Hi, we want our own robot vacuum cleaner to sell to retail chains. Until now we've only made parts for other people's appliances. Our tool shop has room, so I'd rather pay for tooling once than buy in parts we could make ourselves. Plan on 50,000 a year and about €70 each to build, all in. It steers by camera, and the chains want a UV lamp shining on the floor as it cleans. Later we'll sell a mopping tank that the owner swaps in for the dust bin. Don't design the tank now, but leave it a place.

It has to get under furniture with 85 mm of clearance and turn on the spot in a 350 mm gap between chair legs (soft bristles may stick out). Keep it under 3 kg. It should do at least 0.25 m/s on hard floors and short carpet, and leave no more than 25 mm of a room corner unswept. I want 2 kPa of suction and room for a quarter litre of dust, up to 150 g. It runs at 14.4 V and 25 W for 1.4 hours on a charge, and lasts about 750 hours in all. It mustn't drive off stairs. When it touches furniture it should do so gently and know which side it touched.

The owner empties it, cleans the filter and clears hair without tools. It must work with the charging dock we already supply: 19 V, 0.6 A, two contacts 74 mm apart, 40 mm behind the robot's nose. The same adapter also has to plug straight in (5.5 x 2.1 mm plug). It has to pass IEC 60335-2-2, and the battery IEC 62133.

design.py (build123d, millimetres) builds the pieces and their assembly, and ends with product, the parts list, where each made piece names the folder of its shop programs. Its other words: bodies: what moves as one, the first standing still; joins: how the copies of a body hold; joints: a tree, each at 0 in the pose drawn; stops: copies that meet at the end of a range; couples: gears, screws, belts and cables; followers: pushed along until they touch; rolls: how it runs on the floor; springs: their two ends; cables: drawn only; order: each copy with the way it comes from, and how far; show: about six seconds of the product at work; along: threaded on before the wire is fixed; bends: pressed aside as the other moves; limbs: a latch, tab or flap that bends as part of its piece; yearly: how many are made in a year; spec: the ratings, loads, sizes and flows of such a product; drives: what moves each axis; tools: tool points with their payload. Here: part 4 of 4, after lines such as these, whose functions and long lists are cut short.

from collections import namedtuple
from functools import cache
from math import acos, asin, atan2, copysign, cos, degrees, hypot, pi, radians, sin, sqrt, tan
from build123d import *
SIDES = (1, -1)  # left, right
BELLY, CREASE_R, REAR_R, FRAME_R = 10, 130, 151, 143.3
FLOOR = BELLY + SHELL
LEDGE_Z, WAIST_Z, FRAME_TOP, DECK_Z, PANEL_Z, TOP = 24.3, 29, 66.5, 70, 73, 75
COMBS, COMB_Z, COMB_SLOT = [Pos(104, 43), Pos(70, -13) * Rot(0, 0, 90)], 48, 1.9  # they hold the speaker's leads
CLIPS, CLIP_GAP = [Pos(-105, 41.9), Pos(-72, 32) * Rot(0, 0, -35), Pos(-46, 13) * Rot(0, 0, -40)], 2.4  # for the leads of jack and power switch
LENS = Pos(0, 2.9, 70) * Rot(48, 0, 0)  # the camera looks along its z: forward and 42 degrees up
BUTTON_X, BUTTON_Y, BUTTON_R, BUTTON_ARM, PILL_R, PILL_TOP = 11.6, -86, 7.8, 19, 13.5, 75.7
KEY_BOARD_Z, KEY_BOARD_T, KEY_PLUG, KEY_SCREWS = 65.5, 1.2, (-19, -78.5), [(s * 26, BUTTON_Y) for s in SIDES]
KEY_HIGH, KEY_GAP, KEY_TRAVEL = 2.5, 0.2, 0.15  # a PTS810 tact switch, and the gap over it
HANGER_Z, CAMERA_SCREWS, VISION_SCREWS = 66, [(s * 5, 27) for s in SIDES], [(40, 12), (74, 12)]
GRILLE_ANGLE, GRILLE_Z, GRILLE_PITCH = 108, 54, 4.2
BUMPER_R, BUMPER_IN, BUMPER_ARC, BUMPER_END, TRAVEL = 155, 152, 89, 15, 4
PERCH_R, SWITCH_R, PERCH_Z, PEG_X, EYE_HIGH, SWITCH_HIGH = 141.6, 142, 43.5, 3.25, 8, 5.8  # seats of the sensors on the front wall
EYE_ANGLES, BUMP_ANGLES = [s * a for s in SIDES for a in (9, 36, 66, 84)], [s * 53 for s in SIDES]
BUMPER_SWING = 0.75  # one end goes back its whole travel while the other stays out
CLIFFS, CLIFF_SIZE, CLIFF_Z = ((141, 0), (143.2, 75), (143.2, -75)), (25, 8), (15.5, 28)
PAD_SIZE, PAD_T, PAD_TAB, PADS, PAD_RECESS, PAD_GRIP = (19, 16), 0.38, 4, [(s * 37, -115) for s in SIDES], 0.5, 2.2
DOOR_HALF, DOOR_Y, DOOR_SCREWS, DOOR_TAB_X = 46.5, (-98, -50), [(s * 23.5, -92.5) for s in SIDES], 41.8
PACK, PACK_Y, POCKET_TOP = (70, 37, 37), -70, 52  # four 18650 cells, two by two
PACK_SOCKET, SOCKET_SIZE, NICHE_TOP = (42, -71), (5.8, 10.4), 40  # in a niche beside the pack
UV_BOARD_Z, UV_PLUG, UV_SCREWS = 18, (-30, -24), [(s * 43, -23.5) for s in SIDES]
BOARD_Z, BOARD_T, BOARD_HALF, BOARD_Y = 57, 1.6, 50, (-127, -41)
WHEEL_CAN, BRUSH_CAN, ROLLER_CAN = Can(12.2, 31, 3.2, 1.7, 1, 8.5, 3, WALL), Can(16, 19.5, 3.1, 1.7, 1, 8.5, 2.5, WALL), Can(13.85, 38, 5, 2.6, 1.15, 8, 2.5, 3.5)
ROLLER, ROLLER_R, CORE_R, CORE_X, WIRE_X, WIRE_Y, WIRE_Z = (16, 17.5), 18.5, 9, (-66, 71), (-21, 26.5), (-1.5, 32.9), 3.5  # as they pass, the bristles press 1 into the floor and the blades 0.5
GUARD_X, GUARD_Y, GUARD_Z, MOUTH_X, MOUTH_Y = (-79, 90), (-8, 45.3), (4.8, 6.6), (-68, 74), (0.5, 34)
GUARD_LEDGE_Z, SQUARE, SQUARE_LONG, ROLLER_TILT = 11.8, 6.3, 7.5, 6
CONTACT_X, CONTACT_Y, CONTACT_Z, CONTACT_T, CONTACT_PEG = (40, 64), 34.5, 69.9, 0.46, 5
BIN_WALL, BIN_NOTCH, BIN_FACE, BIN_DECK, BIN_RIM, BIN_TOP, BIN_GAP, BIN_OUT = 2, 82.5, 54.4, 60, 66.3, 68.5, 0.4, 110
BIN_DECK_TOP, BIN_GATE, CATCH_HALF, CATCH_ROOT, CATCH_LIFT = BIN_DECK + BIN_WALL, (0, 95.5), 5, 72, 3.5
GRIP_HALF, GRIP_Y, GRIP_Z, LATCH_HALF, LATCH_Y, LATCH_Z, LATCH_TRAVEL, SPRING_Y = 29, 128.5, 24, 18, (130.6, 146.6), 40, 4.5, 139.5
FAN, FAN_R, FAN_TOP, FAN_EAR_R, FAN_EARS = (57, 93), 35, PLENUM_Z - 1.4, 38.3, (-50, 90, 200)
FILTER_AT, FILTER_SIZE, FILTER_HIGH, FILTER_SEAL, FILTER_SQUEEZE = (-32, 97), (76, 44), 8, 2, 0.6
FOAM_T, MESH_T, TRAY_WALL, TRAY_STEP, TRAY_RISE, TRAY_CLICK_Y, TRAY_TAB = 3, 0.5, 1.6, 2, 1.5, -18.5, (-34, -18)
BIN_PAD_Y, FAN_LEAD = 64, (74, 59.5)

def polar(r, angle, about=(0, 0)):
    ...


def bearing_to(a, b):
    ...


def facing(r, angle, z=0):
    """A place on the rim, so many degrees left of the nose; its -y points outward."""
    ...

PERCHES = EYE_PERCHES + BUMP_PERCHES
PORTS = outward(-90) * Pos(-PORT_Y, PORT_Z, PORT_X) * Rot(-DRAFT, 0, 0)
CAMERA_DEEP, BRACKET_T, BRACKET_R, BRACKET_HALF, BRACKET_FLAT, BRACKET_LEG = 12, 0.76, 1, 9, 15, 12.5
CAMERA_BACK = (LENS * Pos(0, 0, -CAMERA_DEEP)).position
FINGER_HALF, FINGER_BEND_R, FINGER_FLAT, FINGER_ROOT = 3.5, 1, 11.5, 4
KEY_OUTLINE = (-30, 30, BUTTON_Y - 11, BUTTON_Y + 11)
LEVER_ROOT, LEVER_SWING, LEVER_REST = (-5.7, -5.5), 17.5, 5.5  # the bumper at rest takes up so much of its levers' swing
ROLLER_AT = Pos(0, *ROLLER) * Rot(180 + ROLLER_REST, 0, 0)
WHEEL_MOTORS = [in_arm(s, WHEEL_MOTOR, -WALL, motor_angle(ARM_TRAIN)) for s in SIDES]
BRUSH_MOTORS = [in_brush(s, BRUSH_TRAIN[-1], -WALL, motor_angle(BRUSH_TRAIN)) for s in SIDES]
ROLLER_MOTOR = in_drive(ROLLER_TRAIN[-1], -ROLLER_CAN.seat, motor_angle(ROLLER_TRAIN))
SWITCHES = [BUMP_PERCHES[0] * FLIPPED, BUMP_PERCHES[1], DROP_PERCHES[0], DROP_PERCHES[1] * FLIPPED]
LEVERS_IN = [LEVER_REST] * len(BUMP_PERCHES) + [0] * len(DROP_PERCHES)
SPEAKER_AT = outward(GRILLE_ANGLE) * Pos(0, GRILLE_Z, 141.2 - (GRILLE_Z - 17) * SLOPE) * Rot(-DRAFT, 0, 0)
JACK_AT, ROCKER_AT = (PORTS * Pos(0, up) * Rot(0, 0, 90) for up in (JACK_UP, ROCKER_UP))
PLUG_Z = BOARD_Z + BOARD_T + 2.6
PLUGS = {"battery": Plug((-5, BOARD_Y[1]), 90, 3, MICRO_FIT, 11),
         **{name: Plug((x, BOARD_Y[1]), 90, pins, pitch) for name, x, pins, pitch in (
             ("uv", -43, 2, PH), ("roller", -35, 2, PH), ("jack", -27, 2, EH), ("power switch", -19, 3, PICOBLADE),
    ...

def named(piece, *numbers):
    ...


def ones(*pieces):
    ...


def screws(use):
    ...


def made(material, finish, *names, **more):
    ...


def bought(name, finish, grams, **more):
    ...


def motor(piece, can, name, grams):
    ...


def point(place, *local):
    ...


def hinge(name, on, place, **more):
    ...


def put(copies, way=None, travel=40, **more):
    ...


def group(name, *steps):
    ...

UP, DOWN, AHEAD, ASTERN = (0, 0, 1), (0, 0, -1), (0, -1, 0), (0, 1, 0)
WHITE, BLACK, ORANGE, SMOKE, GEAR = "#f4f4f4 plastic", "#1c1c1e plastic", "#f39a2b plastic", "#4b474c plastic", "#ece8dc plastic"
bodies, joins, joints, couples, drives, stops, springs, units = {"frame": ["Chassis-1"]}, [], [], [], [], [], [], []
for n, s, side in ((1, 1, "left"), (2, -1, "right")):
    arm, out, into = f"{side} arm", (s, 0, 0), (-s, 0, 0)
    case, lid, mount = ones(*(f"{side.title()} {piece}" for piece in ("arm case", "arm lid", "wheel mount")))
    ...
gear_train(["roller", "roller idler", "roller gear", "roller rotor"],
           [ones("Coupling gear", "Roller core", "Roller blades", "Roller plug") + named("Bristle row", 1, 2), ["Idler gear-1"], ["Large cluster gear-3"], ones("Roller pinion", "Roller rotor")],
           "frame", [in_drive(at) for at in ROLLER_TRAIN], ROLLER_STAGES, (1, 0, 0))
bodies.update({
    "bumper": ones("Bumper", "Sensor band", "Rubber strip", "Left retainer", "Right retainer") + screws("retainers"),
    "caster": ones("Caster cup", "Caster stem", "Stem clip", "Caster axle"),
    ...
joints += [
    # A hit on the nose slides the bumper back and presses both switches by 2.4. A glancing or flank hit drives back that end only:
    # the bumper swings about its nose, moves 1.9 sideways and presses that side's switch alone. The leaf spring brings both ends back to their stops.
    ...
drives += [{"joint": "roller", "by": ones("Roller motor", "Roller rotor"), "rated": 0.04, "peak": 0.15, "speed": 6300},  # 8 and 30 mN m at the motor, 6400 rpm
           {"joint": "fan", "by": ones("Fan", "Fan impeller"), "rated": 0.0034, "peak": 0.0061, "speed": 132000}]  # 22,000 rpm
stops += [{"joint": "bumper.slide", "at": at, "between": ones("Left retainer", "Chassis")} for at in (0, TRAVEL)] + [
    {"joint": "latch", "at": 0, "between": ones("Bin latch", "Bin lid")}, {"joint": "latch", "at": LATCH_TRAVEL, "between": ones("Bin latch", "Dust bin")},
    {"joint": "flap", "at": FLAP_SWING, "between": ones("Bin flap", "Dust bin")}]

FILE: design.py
springs += [{"copy": "Latch spring-1", "from": ["bin", [0, SPRING_Y, GRIP_Z + BIN_WALL]], "to": ["latch", [0, SPRING_Y, LATCH_Z]]}]
followers = []
for n, (at, taken, name, by) in enumerate(zip(SWITCHES, LEVERS_IN, ("left bump lever", "right bump lever", "left drop lever", "right drop lever"), named("Bumper") * 2 + named("Wheel motor", 1, 2)), 1):
    bodies[name] = [f"Switch lever-{n}"]
    joints.append(hinge(name, "frame", at * Pos(*LEVER_ROOT, SWITCH_HIGH / 2), axis=list(Plane(at).z_dir), range=[-taken, LEVER_SWING - taken]))
    followers.append({"joint": name, "between": [f"Switch lever-{n}", by], "toward": -1})
EYES, CLIFF_COPIES = named("IR sensor", *range(1, len(EYE_ANGLES) + 1)), range(1, len(CLIFFS) + 1)
# The motors' screws carry a patch of thread lock
joins += [[f"{a}-1", f"{b}-1", how] for a, b, how in (
    ("Top panel", "Top shell", "glue"), ("Island", "Top shell", "glue"), ("Camera dish", "Top shell", "glue"), ("Light guide", "Island", "press"),
    ("Camera", "Camera bracket", "glue"), ("Speaker", "Chassis", "glue"), ("Power switch", "Top shell", "snap"), ("Pack socket", "Chassis", "snap"), ("Battery pad", "Chassis", "glue"),
    ("Sensor band", "Bumper", "glue"), ("Rubber strip", "Bumper", "glue"), ("Caster stem", "Caster cup", "press"), ("Caster axle", "Caster cup", "snap"),
    ("Stem clip", "Caster stem", "snap"), ("Duct gasket", "Roller housing", "glue"), ("Roller blades", "Roller core", "overmould"), ("Roller plug", "Roller core", "press"),
    ("Roller guard", "Chassis", "snap"), ("Flap gasket", "Bin flap", "glue"), ("Hinge rod", "Dust bin", "stake"), ("Filter tray", "Bin deck", "snap"),
    ("Fan gasket", "Bin deck", "glue"), ("Filter gasket", "Bin deck", "glue"), ("Plenum gasket", "Bin deck", "glue"), ("Roller pinion", "Roller rotor", "press"))]
joins += [[copy, onto, how] for many, onto, how in (
    (named("Button", 1, 2), "Island-1", "press"), (EYES + named("Microswitch", 1, 2), "Chassis-1", "press"), (named("Cliff housing", *CLIFF_COPIES), "Chassis-1", "snap"),
    (named("Contact pad", 1, 2), "Chassis-1", "stake"), (named("Contact pad", 3, 4), "Bin lid-1", "stake"), (named("Bristle row", 1, 2), "Roller core-1", "glue"),
    (named("Gear pin", 7, 8), "Roller gear lid-1", "press")) for copy in many]
joins += [[copy, f"Cliff housing-{n}", "glue"] for n in CLIFF_COPIES for copy in named("Cliff sensor", n) + named("Cliff window", 2 * n - 1, 2 * n)]

LEFT, RIGHT, OUT_OF_LENS = (1, 0, 0), (-1, 0, 0), tuple((LENS.position - CAMERA_BACK).normalized() * -1)
order = units + [
    *[group(f"cliff sensor {n}", put(f"Cliff housing-{n}"), put(named("Cliff window", 2 * n - 1, 2 * n), UP), put(f"Cliff sensor-{n}", UP)) for n in CLIFF_COPIES],
    group("caster", put("Caster cup-1"), put("Caster stem-1", DOWN), group("caster roller", put("Caster roller-1"), put("Caster axle-1", LEFT)), put("@caster roller", DOWN)),
    group("roller", put("Roller core-1"), put("Roller blades-1", LEFT, 150), put("Bristle row-1", Plane(ROLLER_AT).z_dir), put("Bristle row-2", -Plane(ROLLER_AT).z_dir),
          put("Roller plug-1", LEFT), put("Roller bush-1", LEFT)),
    group("roller drive", put("Roller gear lid-1"), put(ones("Roller motor", "Roller rotor"), LEFT), put(screws("roller motor"), RIGHT), put("Roller pinion-1", RIGHT),
          put(named("Gear pin", 7, 8), RIGHT), put("Large cluster gear-3", RIGHT), put("Idler gear-1", RIGHT), put("Coupling gear-1", RIGHT),
          put("Roller gear case-1", RIGHT), put(screws("roller case"), LEFT)),
    group("roller unit", put("Roller housing-1"), put("Duct gasket-1", ASTERN), put("@roller drive", RIGHT, 60), put(screws("roller drive"), RIGHT),
          put(named("Bin contact spring", 1, 2), UP), put(screws("contacts"), UP)),
    group("guard", put("Roller guard-1"), put("Scraper-1", UP), put(named("Guard wire", 1, 2), UP), put("Scraper clamp-1", UP), put(screws("guard"), DOWN)),
    group("island", put("Island-1"), put(named("Button", 1, 2) + ["Light guide-1"], DOWN)),
    group("camera", put("Camera bracket-1"), put("Camera-1", [-v for v in OUT_OF_LENS])),
    group("top", put("Top shell-1"), put(ones("Top panel", "Camera dish"), UP), put("@island", UP), put("@camera", OUT_OF_LENS, 20), put(screws("camera"), DOWN),
          put(ones("Button board", "Vision module"), DOWN), put(screws("button board") + screws("vision"), DOWN),
          put(ones("Power switch", "Charging jack"), Plane(PORTS).z_dir), put("Jack nut-1", -Plane(PORTS).z_dir, 15)),
    group("bumper", put("Bumper-1"), put(ones("Sensor band", "Rubber strip"), AHEAD, 170)),
    group("bin deck", put("Bin deck-1"), put("Fan gasket-1", DOWN), put(ones("Fan", "Fan impeller"), DOWN), put(screws("fan"), DOWN),
          put("Plenum gasket-1", UP), put("Filter gasket-1", DOWN)),
    group("filter", put("Filter tray-1"), put("Mesh filter-1", UP), put("Foam filter-1", UP), put("Pleated filter-1", UP)),
    group("flap", put("Bin flap-1"), put("Flap gasket-1", ASTERN)),
    group("bin lid", put("Bin lid-1"), put(named("Contact pad", 3, 4), UP)),
    group("bin", put("Dust bin-1"), put("Latch spring-1", UP, 50), put("Bin latch-1", UP, 50), put("Latch washer-1", DOWN), put(screws("latch"), DOWN),
          put("@bin deck", UP, 50), put("@filter", (0, -1, -tan(radians(TRAY_RISE))), 80), put("@flap", AHEAD), put("Hinge rod-1", LEFT, 200),
          put("@bin lid", UP), put(screws("bin"), UP)),
    put("Chassis-1"), put(named("Contact pad", 1, 2), DOWN), put("Battery pad-1", DOWN, 50), put("Pack socket-1", UP), *[put(f"@cliff sensor {n}", DOWN) for n in CLIFF_COPIES],
    put("UV window-1", UP, 70), put("UV board-1", UP, 70), put(screws("uv board"), UP, 70),
    put("@caster", DOWN, 50), put("Stem clip-1", LEFT, 8),
    *[step for side in ("left", "right") for step in (put(f"@{side} wheel module", DOWN, 70), put(screws(f"{side} mount"), DOWN))],
    put(named("Arm spring", 1, 2), UP), put(named("Felt washer", 1, 2), UP, 70), put("@left brush drive", UP, 70), put("@right brush drive", UP, 70), put(screws("brush drives"), UP, 60),
    put("Leaf spring-1", UP), put(screws("leaf"), UP), put(EYES, UP), *[put([f"Microswitch-{n}", f"Switch lever-{n}"], UP) for n in (1, 2, 3, 4)],
    put(screws("drop switches"), UP), put("Speaker-1", point(Rot(0, 0, GRILLE_ANGLE), 0, -1, 0)), put("@roller unit", UP, 80), put(screws("roller housing"), UP, 60),
    put("Main board-1", UP), put(screws("main board"), UP), put("@bin", ASTERN, BIN_OUT), put("@top", UP, 50), put(screws("shell"), DOWN, 50),
    put("@bumper", AHEAD, 180), put("Left retainer-1", DOWN), put("Right retainer-1", DOWN), put(screws("retainers"), DOWN),
    put("Battery-1", DOWN, 50), put("Battery door-1", path=[[0, -2.7, -0.2], [0, 0, -20]], turn={"at": [0, DOOR_Y[1], FLOOR], "axis": LEFT, "angle": 8}), put(screws("door"), DOWN),
    put("@roller", path=[[5, 0, -0.5], [0, 0, -40]], turn={"at": [CORE_X[0] - SQUARE_LONG + 0.5, *ROLLER], "axis": ASTERN, "angle": ROLLER_TILT}),
    put("@guard", (0, 0.1, -1), 15, turn={"at": [0, GUARD_Y[0] - 0.3, BELLY], "axis": LEFT, "angle": -35}),
    put("@left brush", DOWN), put("@right brush", DOWN)]


def lead(d, colour, plug, pin, *way, start="frame"):
    """A cable from its part, along its way, and level into a socket of the main board."""
    at, out, pins, pitch, straight = PLUGS[plug]
    mouth = polar(pitch * (pin - (pins + 1) / 2), out + 90, at)
    ends = [["frame", [*polar(reach, out, mouth), PLUG_Z], [*polar(-1, out), 0]] for reach in (straight, -1)]
    return {"d": d, "finish": f"{colour} plastic", "through": [[start, list(way[0])], *[["frame", list(p)] for p in way[1:]], *ends]}


def pair(d, plug, terminals, *way, pins=(1, 2), start="frame"):
    """A red and a black core, each from its own terminal and side by side from there."""
    line = [terminals[0], *way, PLUGS[plug].at]
    return [lead(d, colour, plug, pin, terminal, *[(*polar(0.52 * d, bearing_to(a, c) + s * 90, b), b[2]) for a, b, c in zip(line, line[1:], line[2:])], start=start)
            for s, colour, terminal, pin in zip(SIDES, ("red", "black"), terminals, pins)]


def through(place, z):
    """Into a clip or comb and out of it, along its x."""
    return [point(place, x, 0, z) for x in (-2.5, 2.5)]


def clipped(z):
    """Under the top shell, behind the right wheel's well and through the clips."""
    return [*through(CLIPS[0], z), (-89, 41.7, z), *[p for at in CLIPS[1:] for p in through(at, z)]]


def motor_tags(place, can):
    return [point(place, 0, s * (can.r - 3), -can.long - 3) for s in SIDES]


def switch_tags(place):
    return [point(place, x, 4.5, 2.9) for x in (-5.1, 0)]


def rim_way(angle, z):
    """From a sensor along the inside of the front wall, and round the screw well to the main board."""
    s, corner = copysign(1, angle), 30
    step = copysign(8, corner - abs(angle))
    along = [point(facing(137.3, angle + s * step * (k + 0.6), z)) for k in range(int(abs(abs(angle) - corner) // 8))]
    return along + [(s * 67, -113, z + 4), (s * 65, -99, PLUG_Z)]


# Rails. Pack: four lithium-ion cells with protection and thermistor, 14.4 V, through 7 A plugs, a 6.3 A fuse and a power FET; 1.75 A in use, 5.15 A with every drive at its peak.
# The power switch carries only that FET's gate current.
# Charge: pads or jack, 19 V, 0.6 A. A charger chip holds 0.51 A and 16.8 V by itself, watches the thermistor and wakes a flat pack; it needs neither controller nor power switch.
# 5 V, 1 A from a step-down converter that pack or dock feeds: vision module (switched), amplifier. 3.3 V, 0.2 A: controller, gyro, sensors.
# Wheel motors: an H-bridge each, limited to 0.65 A; two cores, and a three-core lead of the Hall encoder; the drop switch shares the plug.
# Side brush motors (0.4 A peak), roller motor (1.8 A peak), fan (0.9 A, through two contact springs and the pads on the bin), UV lamp: a low-side switch and two wires each.
# Roller and side brushes have a shunt each, by which the controller stops a jammed one. The two brush drives are alike; the right one's cores change places at the motor's tags, so both sweep inward.
# Bump switches, infrared and cliff sensors: one harness a side, and one for the nose, to the controller's inputs. Buttons: five wires. Camera: a flat cable.
# There are no brakes and no stop button: the power switch cuts all drives.
# The leads of jack and power switch are clipped under the top shell; the slack for lifting it lies behind the main board, far from the wheels.
cables = [
    *pair(1.6, "battery", [(PACK[0] / 2, PACK_SOCKET[1] + 2 * s, 20) for s in SIDES], (PACK_SOCKET[0] - 0.4, PACK_SOCKET[1], 25), (*PACK_SOCKET, 34), (PACK_SOCKET[0], PACK_SOCKET[1] + 0.4, 47),
          (42.3, -64, 51.5), (42, -44, 51.5), (33, -27, 52), (15, -17, 55), (1, -19, 59), pins=(1, 3)),
    *pair(1.4, "roller", motor_tags(ROLLER_MOTOR, ROLLER_CAN), (-31.5, -21, 57), (-33, -27, 60)),
    *pair(1.1, "uv", [(UV_PLUG[0] + s, UV_PLUG[1], UV_BOARD_Z + BOARD_T + 6) for s in SIDES], (-31, -25, 38), (-39, -26, 52)),
    *pair(1.4, "vision", [(48 + 1.5 * s, 0, HANGER_Z - 3) for s in SIDES], (44, -11, 63), (28, -24, 63), pins=(1, 4)),
    *pair(0.9, "buttons", [(KEY_PLUG[0] - 1.5 * s, KEY_OUTLINE[3], KEY_BOARD_Z + 2.6) for s in SIDES], (-16, -68, 67.7), (-2, -59, 67.5), (15, -48, 67), (21, -36, 66.5), (15, -29, 64), pins=(1, 5)),
    *pair(0.9, "speaker", [point(SPEAKER_AT, -8.5, 2 * s, 2.5) for s in SIDES], (131, 36, 51), (119, 41, 46), *through(COMBS[0], COMB_Z - 3)[::-1], (93, 43.2, 45), (85, 36, 45), (80, 8, 46),
          *through(COMBS[1], COMB_Z - 3)[::-1], (64, -23, 50), (48, -25, 58)),
    *pair(1.1, "jack", [point(JACK_AT, 0, 1.5 * s, -13) for s in SIDES], (-127, 42, 62), (-123.5, 41.9, 67.3), *clipped(DECK_Z - 1.3), (-33, -3, 67.5), (-28, -22, 63)),
    *pair(1.1, "power switch", [point(ROCKER_AT, 2.5 * s, 0, -15) for s in SIDES], (-125.2, 42, 49), (-125.2, 42, 61), (-121, 41.9, 66.8), *clipped(DECK_Z - 2.6), (-30, -2, 65.5), (-21, -20, 62.5), pins=(1, 3)),
    lead(1.2, "grey", "nose", 2.5, point(facing(*CLIFFS[0]), 0, 1, CLIFF_Z[1] - 1), (0, -139, 33), (8, -136.5, 42), (10, -135, 55)),
    *[lead(1.3, colour, "fan", pin, (x - FINGER_HALF, CONTACT_Y - 4, CONTACT_Z), (x - 5, 28, 62), (x - 7, 21, 55.5), (x - 14, 4, 55), (35.5 - 2 * pin, -22, 59))
      for pin, x, colour in zip((2, 1), CONTACT_X, ("black", "red"))],
    {"d": 0.3, "finish": "orange plastic", "through": [["frame", point(LENS, 9, 0, -CAMERA_DEEP + 0.5)], ["frame", [22, 16, 62]], ["frame", [37, 21, HANGER_Z - 2.5]]]},
    *[{"d": 1.1, "finish": f"{colour} plastic", "through": [["bin", list(p)] for p in (
        (x + PAD_SIZE[0] / 2, BIN_PAD_Y - 1.5, BIN_RIM - 1.7), *way, (FAN_LEAD[0] - 0.7 * s, FAN_LEAD[1], 61), (FAN_LEAD[0] - 0.7 * s, FAN_LEAD[1], 36),
        (70 - 2 * s, 65, 24), (62 - 3 * s, 76 - 2 * s, FAN_TOP - 28.6))]}
      for s, x, colour, way in zip(SIDES, CONTACT_X, ("black", "red"), ([(53, 59.3, 64.4), (70, 59.3, 64.4), (72.7, 59.4, 63.2)], [(74.7, 60.3, 64)]))]]
for k, (s, side) in enumerate(((1, "left"), (-1, "right"))):
    cliff, sensors, wheel = facing(*CLIFFS[k + 1]), f"{side} sensors", f"{side} wheel"
    cables += [
        lead(1.8, "blue", wheel, 4, point(WHEEL_MOTORS[k], WHEEL_CAN.r - 3, 0, -WHEEL_CAN.long - 7), (s * 66, -50, 48), (s * 63, -59, 56), start=f"{side} arm"),
        *pair(1.1, wheel, motor_tags(WHEEL_MOTORS[k], WHEEL_CAN), (s * 66, -45, 44), (s * 63, -51, 53), (s * 62, 4 * s - 60, 59), pins=(6, 7), start=f"{side} arm"),
        *pair(0.9, wheel, switch_tags(SWITCHES[k + 2]), (s * 74, -9.5, 33), (s * 64, -9.5, 33), (s * 55, -21, 33), (s * 52, -33, 46), (s * 59, -47, 56), (s * 62, -57 - 4 * s, 60)),
        *pair(1.1, f"{side} brush", motor_tags(BRUSH_MOTORS[k], BRUSH_CAN)[::s], (s * 72, -92, 59), (s * 60, -76, 64)),
        lead(1.4, "red" if s > 0 else "black", "pads", 1.5 - s / 2, (s * (PADS[0][0] - PAD_SIZE[0] / 2), PADS[0][1], 13.8), (s * 29, -119, 40), (s * 23, -126.5, 46), (s * 4 - 9, -130, 48), (-10 - s, -136, 54)),
        lead(1.2, "grey", sensors, 8, point(cliff, 0, 1.6, CLIFF_Z[1] - 1.6), point(cliff, 0, 4.3, 28), point(cliff, 0, 6, 42), *rim_way(CLIFFS[k + 1][1], 55)),
        *pair(0.9, sensors, switch_tags(SWITCHES[k]), *rim_way(BUMP_ANGLES[k], 50), pins=(7, 9))]
    cables += [lead(1.2, "yellow", sensors, 3 + n % 4, point(at, 0, 1.5, 6), *rim_way(angle, 51 + abs(angle) / 15))
               for n, (at, angle) in enumerate(zip(PERCHES, EYE_ANGLES)) if angle * s > 0]

BLOWER, SWITCH, BEARING = "brushless fan motor 14.4 V 12 W, 22000 rpm, with scroll and driver", "lever microswitch 12.8 x 5.8, 30 V 0.1 A", "BEARING 688"
product = {
    "name": "Robot vacuum cleaner with camera and UV lamp",
    "yearly": 50000,
    "pieces": {
        **made("ABS", WHITE, "Top shell", "Top panel", "Island", "Camera dish", "Button", "Filter tray"),
        **made("PC-ABS", WHITE, "Bumper"),
        **made("ABS", BLACK, "Left retainer", "Right retainer", "Left wheel mount", "Right wheel mount", "Left arm case", "Right arm case", "Left arm lid",
               "Right arm lid", "Wheel", "Brush gear case", "Brush gear lid", "Roller housing", "Scraper clamp", "Cliff housing"),
        **made("ABS V0", BLACK, "Chassis", "Battery door"),  # they enclose the cells
        **made("ABS", ORANGE, "Roller guard", "Bin latch"),
        **made("ABS", "#ee5f32 plastic", "Roller core"),
        **made("TPE", "#ee5f32 rubber", "Roller blades"),
        **made("TPE", "black rubber", "Tyre"),
        **made("rubber EPDM", "black rubber", "Rubber strip", "Scraper"),
        **made("PC", "#111113 plastic", "Sensor band"),
        **made("PC", SMOKE, "Cliff window", "Dust bin", "Bin deck", "Bin lid", "Bin flap"),
        **made("acrylic", "clear", "UV window", "Light guide"),
        **made("acetal (POM)", GEAR, "Motor pinion", "Roller pinion", "Small cluster gear", "Large cluster gear", "Axle gear", "Brush cluster gear", "Brush shaft gear", "Idler gear",
               "Coupling gear", "Roller plug"),
        **made("acetal (POM)", BLACK, "Caster cup"),
        **made("PA6", BLACK, "Caster roller", "Roller bush", "Roller gear case", "Roller gear lid"),  # their bores are plain bearings
        **made("PA6", "#dcdcdc plastic", "Brush hub"),
        **made("foam", "dark grey foam", "Duct gasket", "Flap gasket", "Fan gasket", "Filter gasket", "Plenum gasket", "Battery pad", "Foam filter"),
        **made("felt", "grey felt", "Felt washer"),
        **made("brass C260", "nickel", "Contact pad", set=True),
        **made("phosphor bronze", "gold", "Bin contact spring", flexible=True),
        **made("stainless spring steel 301", "stainless steel", "Leaf spring", flexible=True),
        **made("galvanised steel DX51D", "zinc steel", "Camera bracket"),
        **made("stainless steel 304", "stainless steel", "Guard wire", "Caster stem", "Latch spring"),
        **made("stainless steel 304", "stainless steel", "Hinge rod", set=True),
        **made("spring steel", "steel", "Arm spring"),
        **made("FR4", "green", "Main board", "Button board", "UV board"),
        **motor("Wheel", WHEEL_CAN, "DC motor 370, 12 V 2 W, with Hall encoder", 56),
        **motor("Brush", BRUSH_CAN, "DC motor 500, 12 V 1 W", 45),
        **motor("Roller", ROLLER_CAN, "DC motor 385, 14.4 V 7 W", 78),
        "Fan": bought(BLOWER, BLACK, 110), "Fan impeller": bought(BLOWER, "grey plastic", 15),
        "Battery": bought("lithium-ion battery pack 4S 18650, 14.4 V 3400 mAh, with protection and thermistor", "blue plastic", 205),
        "Pack socket": bought("panel-mounted wire-to-wire connector, 3 pins 3 mm, 7 A", "white plastic", 1),
        "Camera": bought("camera module with wide-angle lens, 3.3 V", "#08080a plastic", 3),
        "Vision module": bought("vision and Wi-Fi module 5 V 1.5 W", "green plastic", 14),
        "Speaker": bought("speaker 23 mm, 8 ohm 1 W", BLACK, 5),
        "Power switch": bought("miniature rocker switch 15 x 10, 30 V 3 A", BLACK, 2),
        "Microswitch": bought(SWITCH, BLACK, 0.6), "Switch lever": bought(SWITCH, "stainless steel", 0.15),
        "IR sensor": bought("infrared obstacle and beacon sensor 3.3 V", BLACK, 1),
        "Cliff sensor": bought("infrared reflective sensor 3.3 V", "green plastic", 1),
        "Bristle bundle": bought("bundle of nylon bristles", "#3c3c3c plastic", 0.5, material="PA6"),
        "Bristle row": bought("strip of nylon bristle tufts", "#101010 plastic", 2, material="PA6", flexible=True),
        "Pleated filter": bought("pleated HEPA filter 76 x 44 x 8", "white paper", 9),
        "Mesh filter": bought("nylon filter mesh, cut to size", "grey plastic", 0.5),
        "Charging jack": {"bought": "JACK 5.5x2.1"}, "Jack nut": {"bought": "ISO4035 M8x1"},
        "Bearing outer ring": {"bought": BEARING}, "Bearing inner ring": {"bought": BEARING},
        "Stem clip": {"bought": "DIN6799 3.2"}, "Latch washer": {"bought": "ISO7089 M2.5"}, "Caster axle": {"bought": "ISO2338 2.5x28"},
        "Pivot pin": {"bought": "ISO2338 3x35"}, "Gear pin": {"bought": "ISO2338 2x14"}, "Short gear pin": {"bought": "ISO2338 2x12"},
        "Screw": {"bought": "TAPPING 2.2x6.5"}, "Long screw": {"bought": "TAPPING 2.2x9.5"}, "Switch screw": {"bought": "TAPPING 1.7x10"},
        "Body screw": {"bought": "TAPPING 2.9x9.5"}, "Wheel motor screw": {"bought": "ISO7045 M3x5"}, "Brush motor screw": {"bought": "ISO7045 M2.5x5"},
        "Roller motor screw": {"bought": "ISO7045 M2.5x6"}},
    "bodies": bodies, "joins": joins, "joints": joints, "couples": couples, "drives": drives, "stops": stops, "springs": springs, "followers": followers, "cables": cables, "order": order,
    "limbs": [{"name": "flap catch", "of": "Bin lid-1", "box": [[-CATCH_HALF - 0.1, 47, BIN_RIM - 1.5], [CATCH_HALF + 0.1, CATCH_ROOT, BIN_TOP + 0.1]],
               "at": [0, CATCH_ROOT, BIN_TOP - 1], "axis": RIGHT, "range": [0, CATCH_LIFT]},
              *[{"name": f"{side} button", "of": f"Button-{n}", "box": [[-BUTTON_R - 1, 2.6 - BUTTON_ARM, KEY_BOARD_Z], [BUTTON_R + 1, BUTTON_R + 1, PILL_TOP + 1]],
                 "at": [s * BUTTON_X, BUTTON_Y + 2.6 - BUTTON_ARM, PANEL_Z - 0.6], "axis": RIGHT,
                 "range": [0, round(degrees((KEY_GAP + KEY_TRAVEL) / (BUTTON_ARM - 2.6)), 1)]} for n, s, side in ((1, 1, "left"), (2, -1, "right"))]],
    "bends": [["Leaf spring-1", "Bumper-1"], *[[f"Bin contact spring-{n}", f"Contact pad-{n + 2}"] for n in (1, 2)]],
    "rolls": {"along": AHEAD, "wheels": [["left wheel", "Tyre-1"], ["right wheel", "Tyre-2"], ["caster roller", "Caster roller-1"]]},
    "tools": [{"on": "Dust bin-1", "at": [FILTER_AT[0], FILTER_AT[1], WAIST_Z], "payload_kg": 0.15}],  # the dust room takes 0.4 L, of which trough and filters leave 0.31 L free
    "show": [{"move": {"roll": 260, "left brush": 1080, "right brush": 1080, "roller": 2160, "fan": 3600}, "seconds": 2.5, "steady": True},
             {"move": {"bumper.slide": TRAVEL}, "seconds": 0.3}, {"move": {"bumper.slide": TRAVEL / 2, "bumper.turn": BUMPER_SWING}, "seconds": 0.3},
             {"move": {"roll": 120, "bumper.slide": 0, "bumper.turn": 0, "caster": 180, "left brush": 1620, "right brush": 1620, "roller": 3240, "fan": 5400}, "seconds": 1.3},
             {"move": {"latch": LATCH_TRAVEL}, "seconds": 0.3}, {"move": {"bin": 40}, "seconds": 0.7}, {"move": {"bin": 0}, "seconds": 0.6}, {"move": {"latch": 0}, "seconds": 0.2}],
    "spec": {"grams": 2500, "size": [None, None, 76], "volts": 14.4, "watts": 25, "run_hours": 1.4,
             "flows": [{"of": "air", "bar": 0.02, "in": [-40, MOUTH_Y[0] + 2, GUARD_Z[1] + 1], "out": [56.4, 138.3, 46], "bore": 2.6}]}}  # one exhaust slot; the eight give 400 mm2
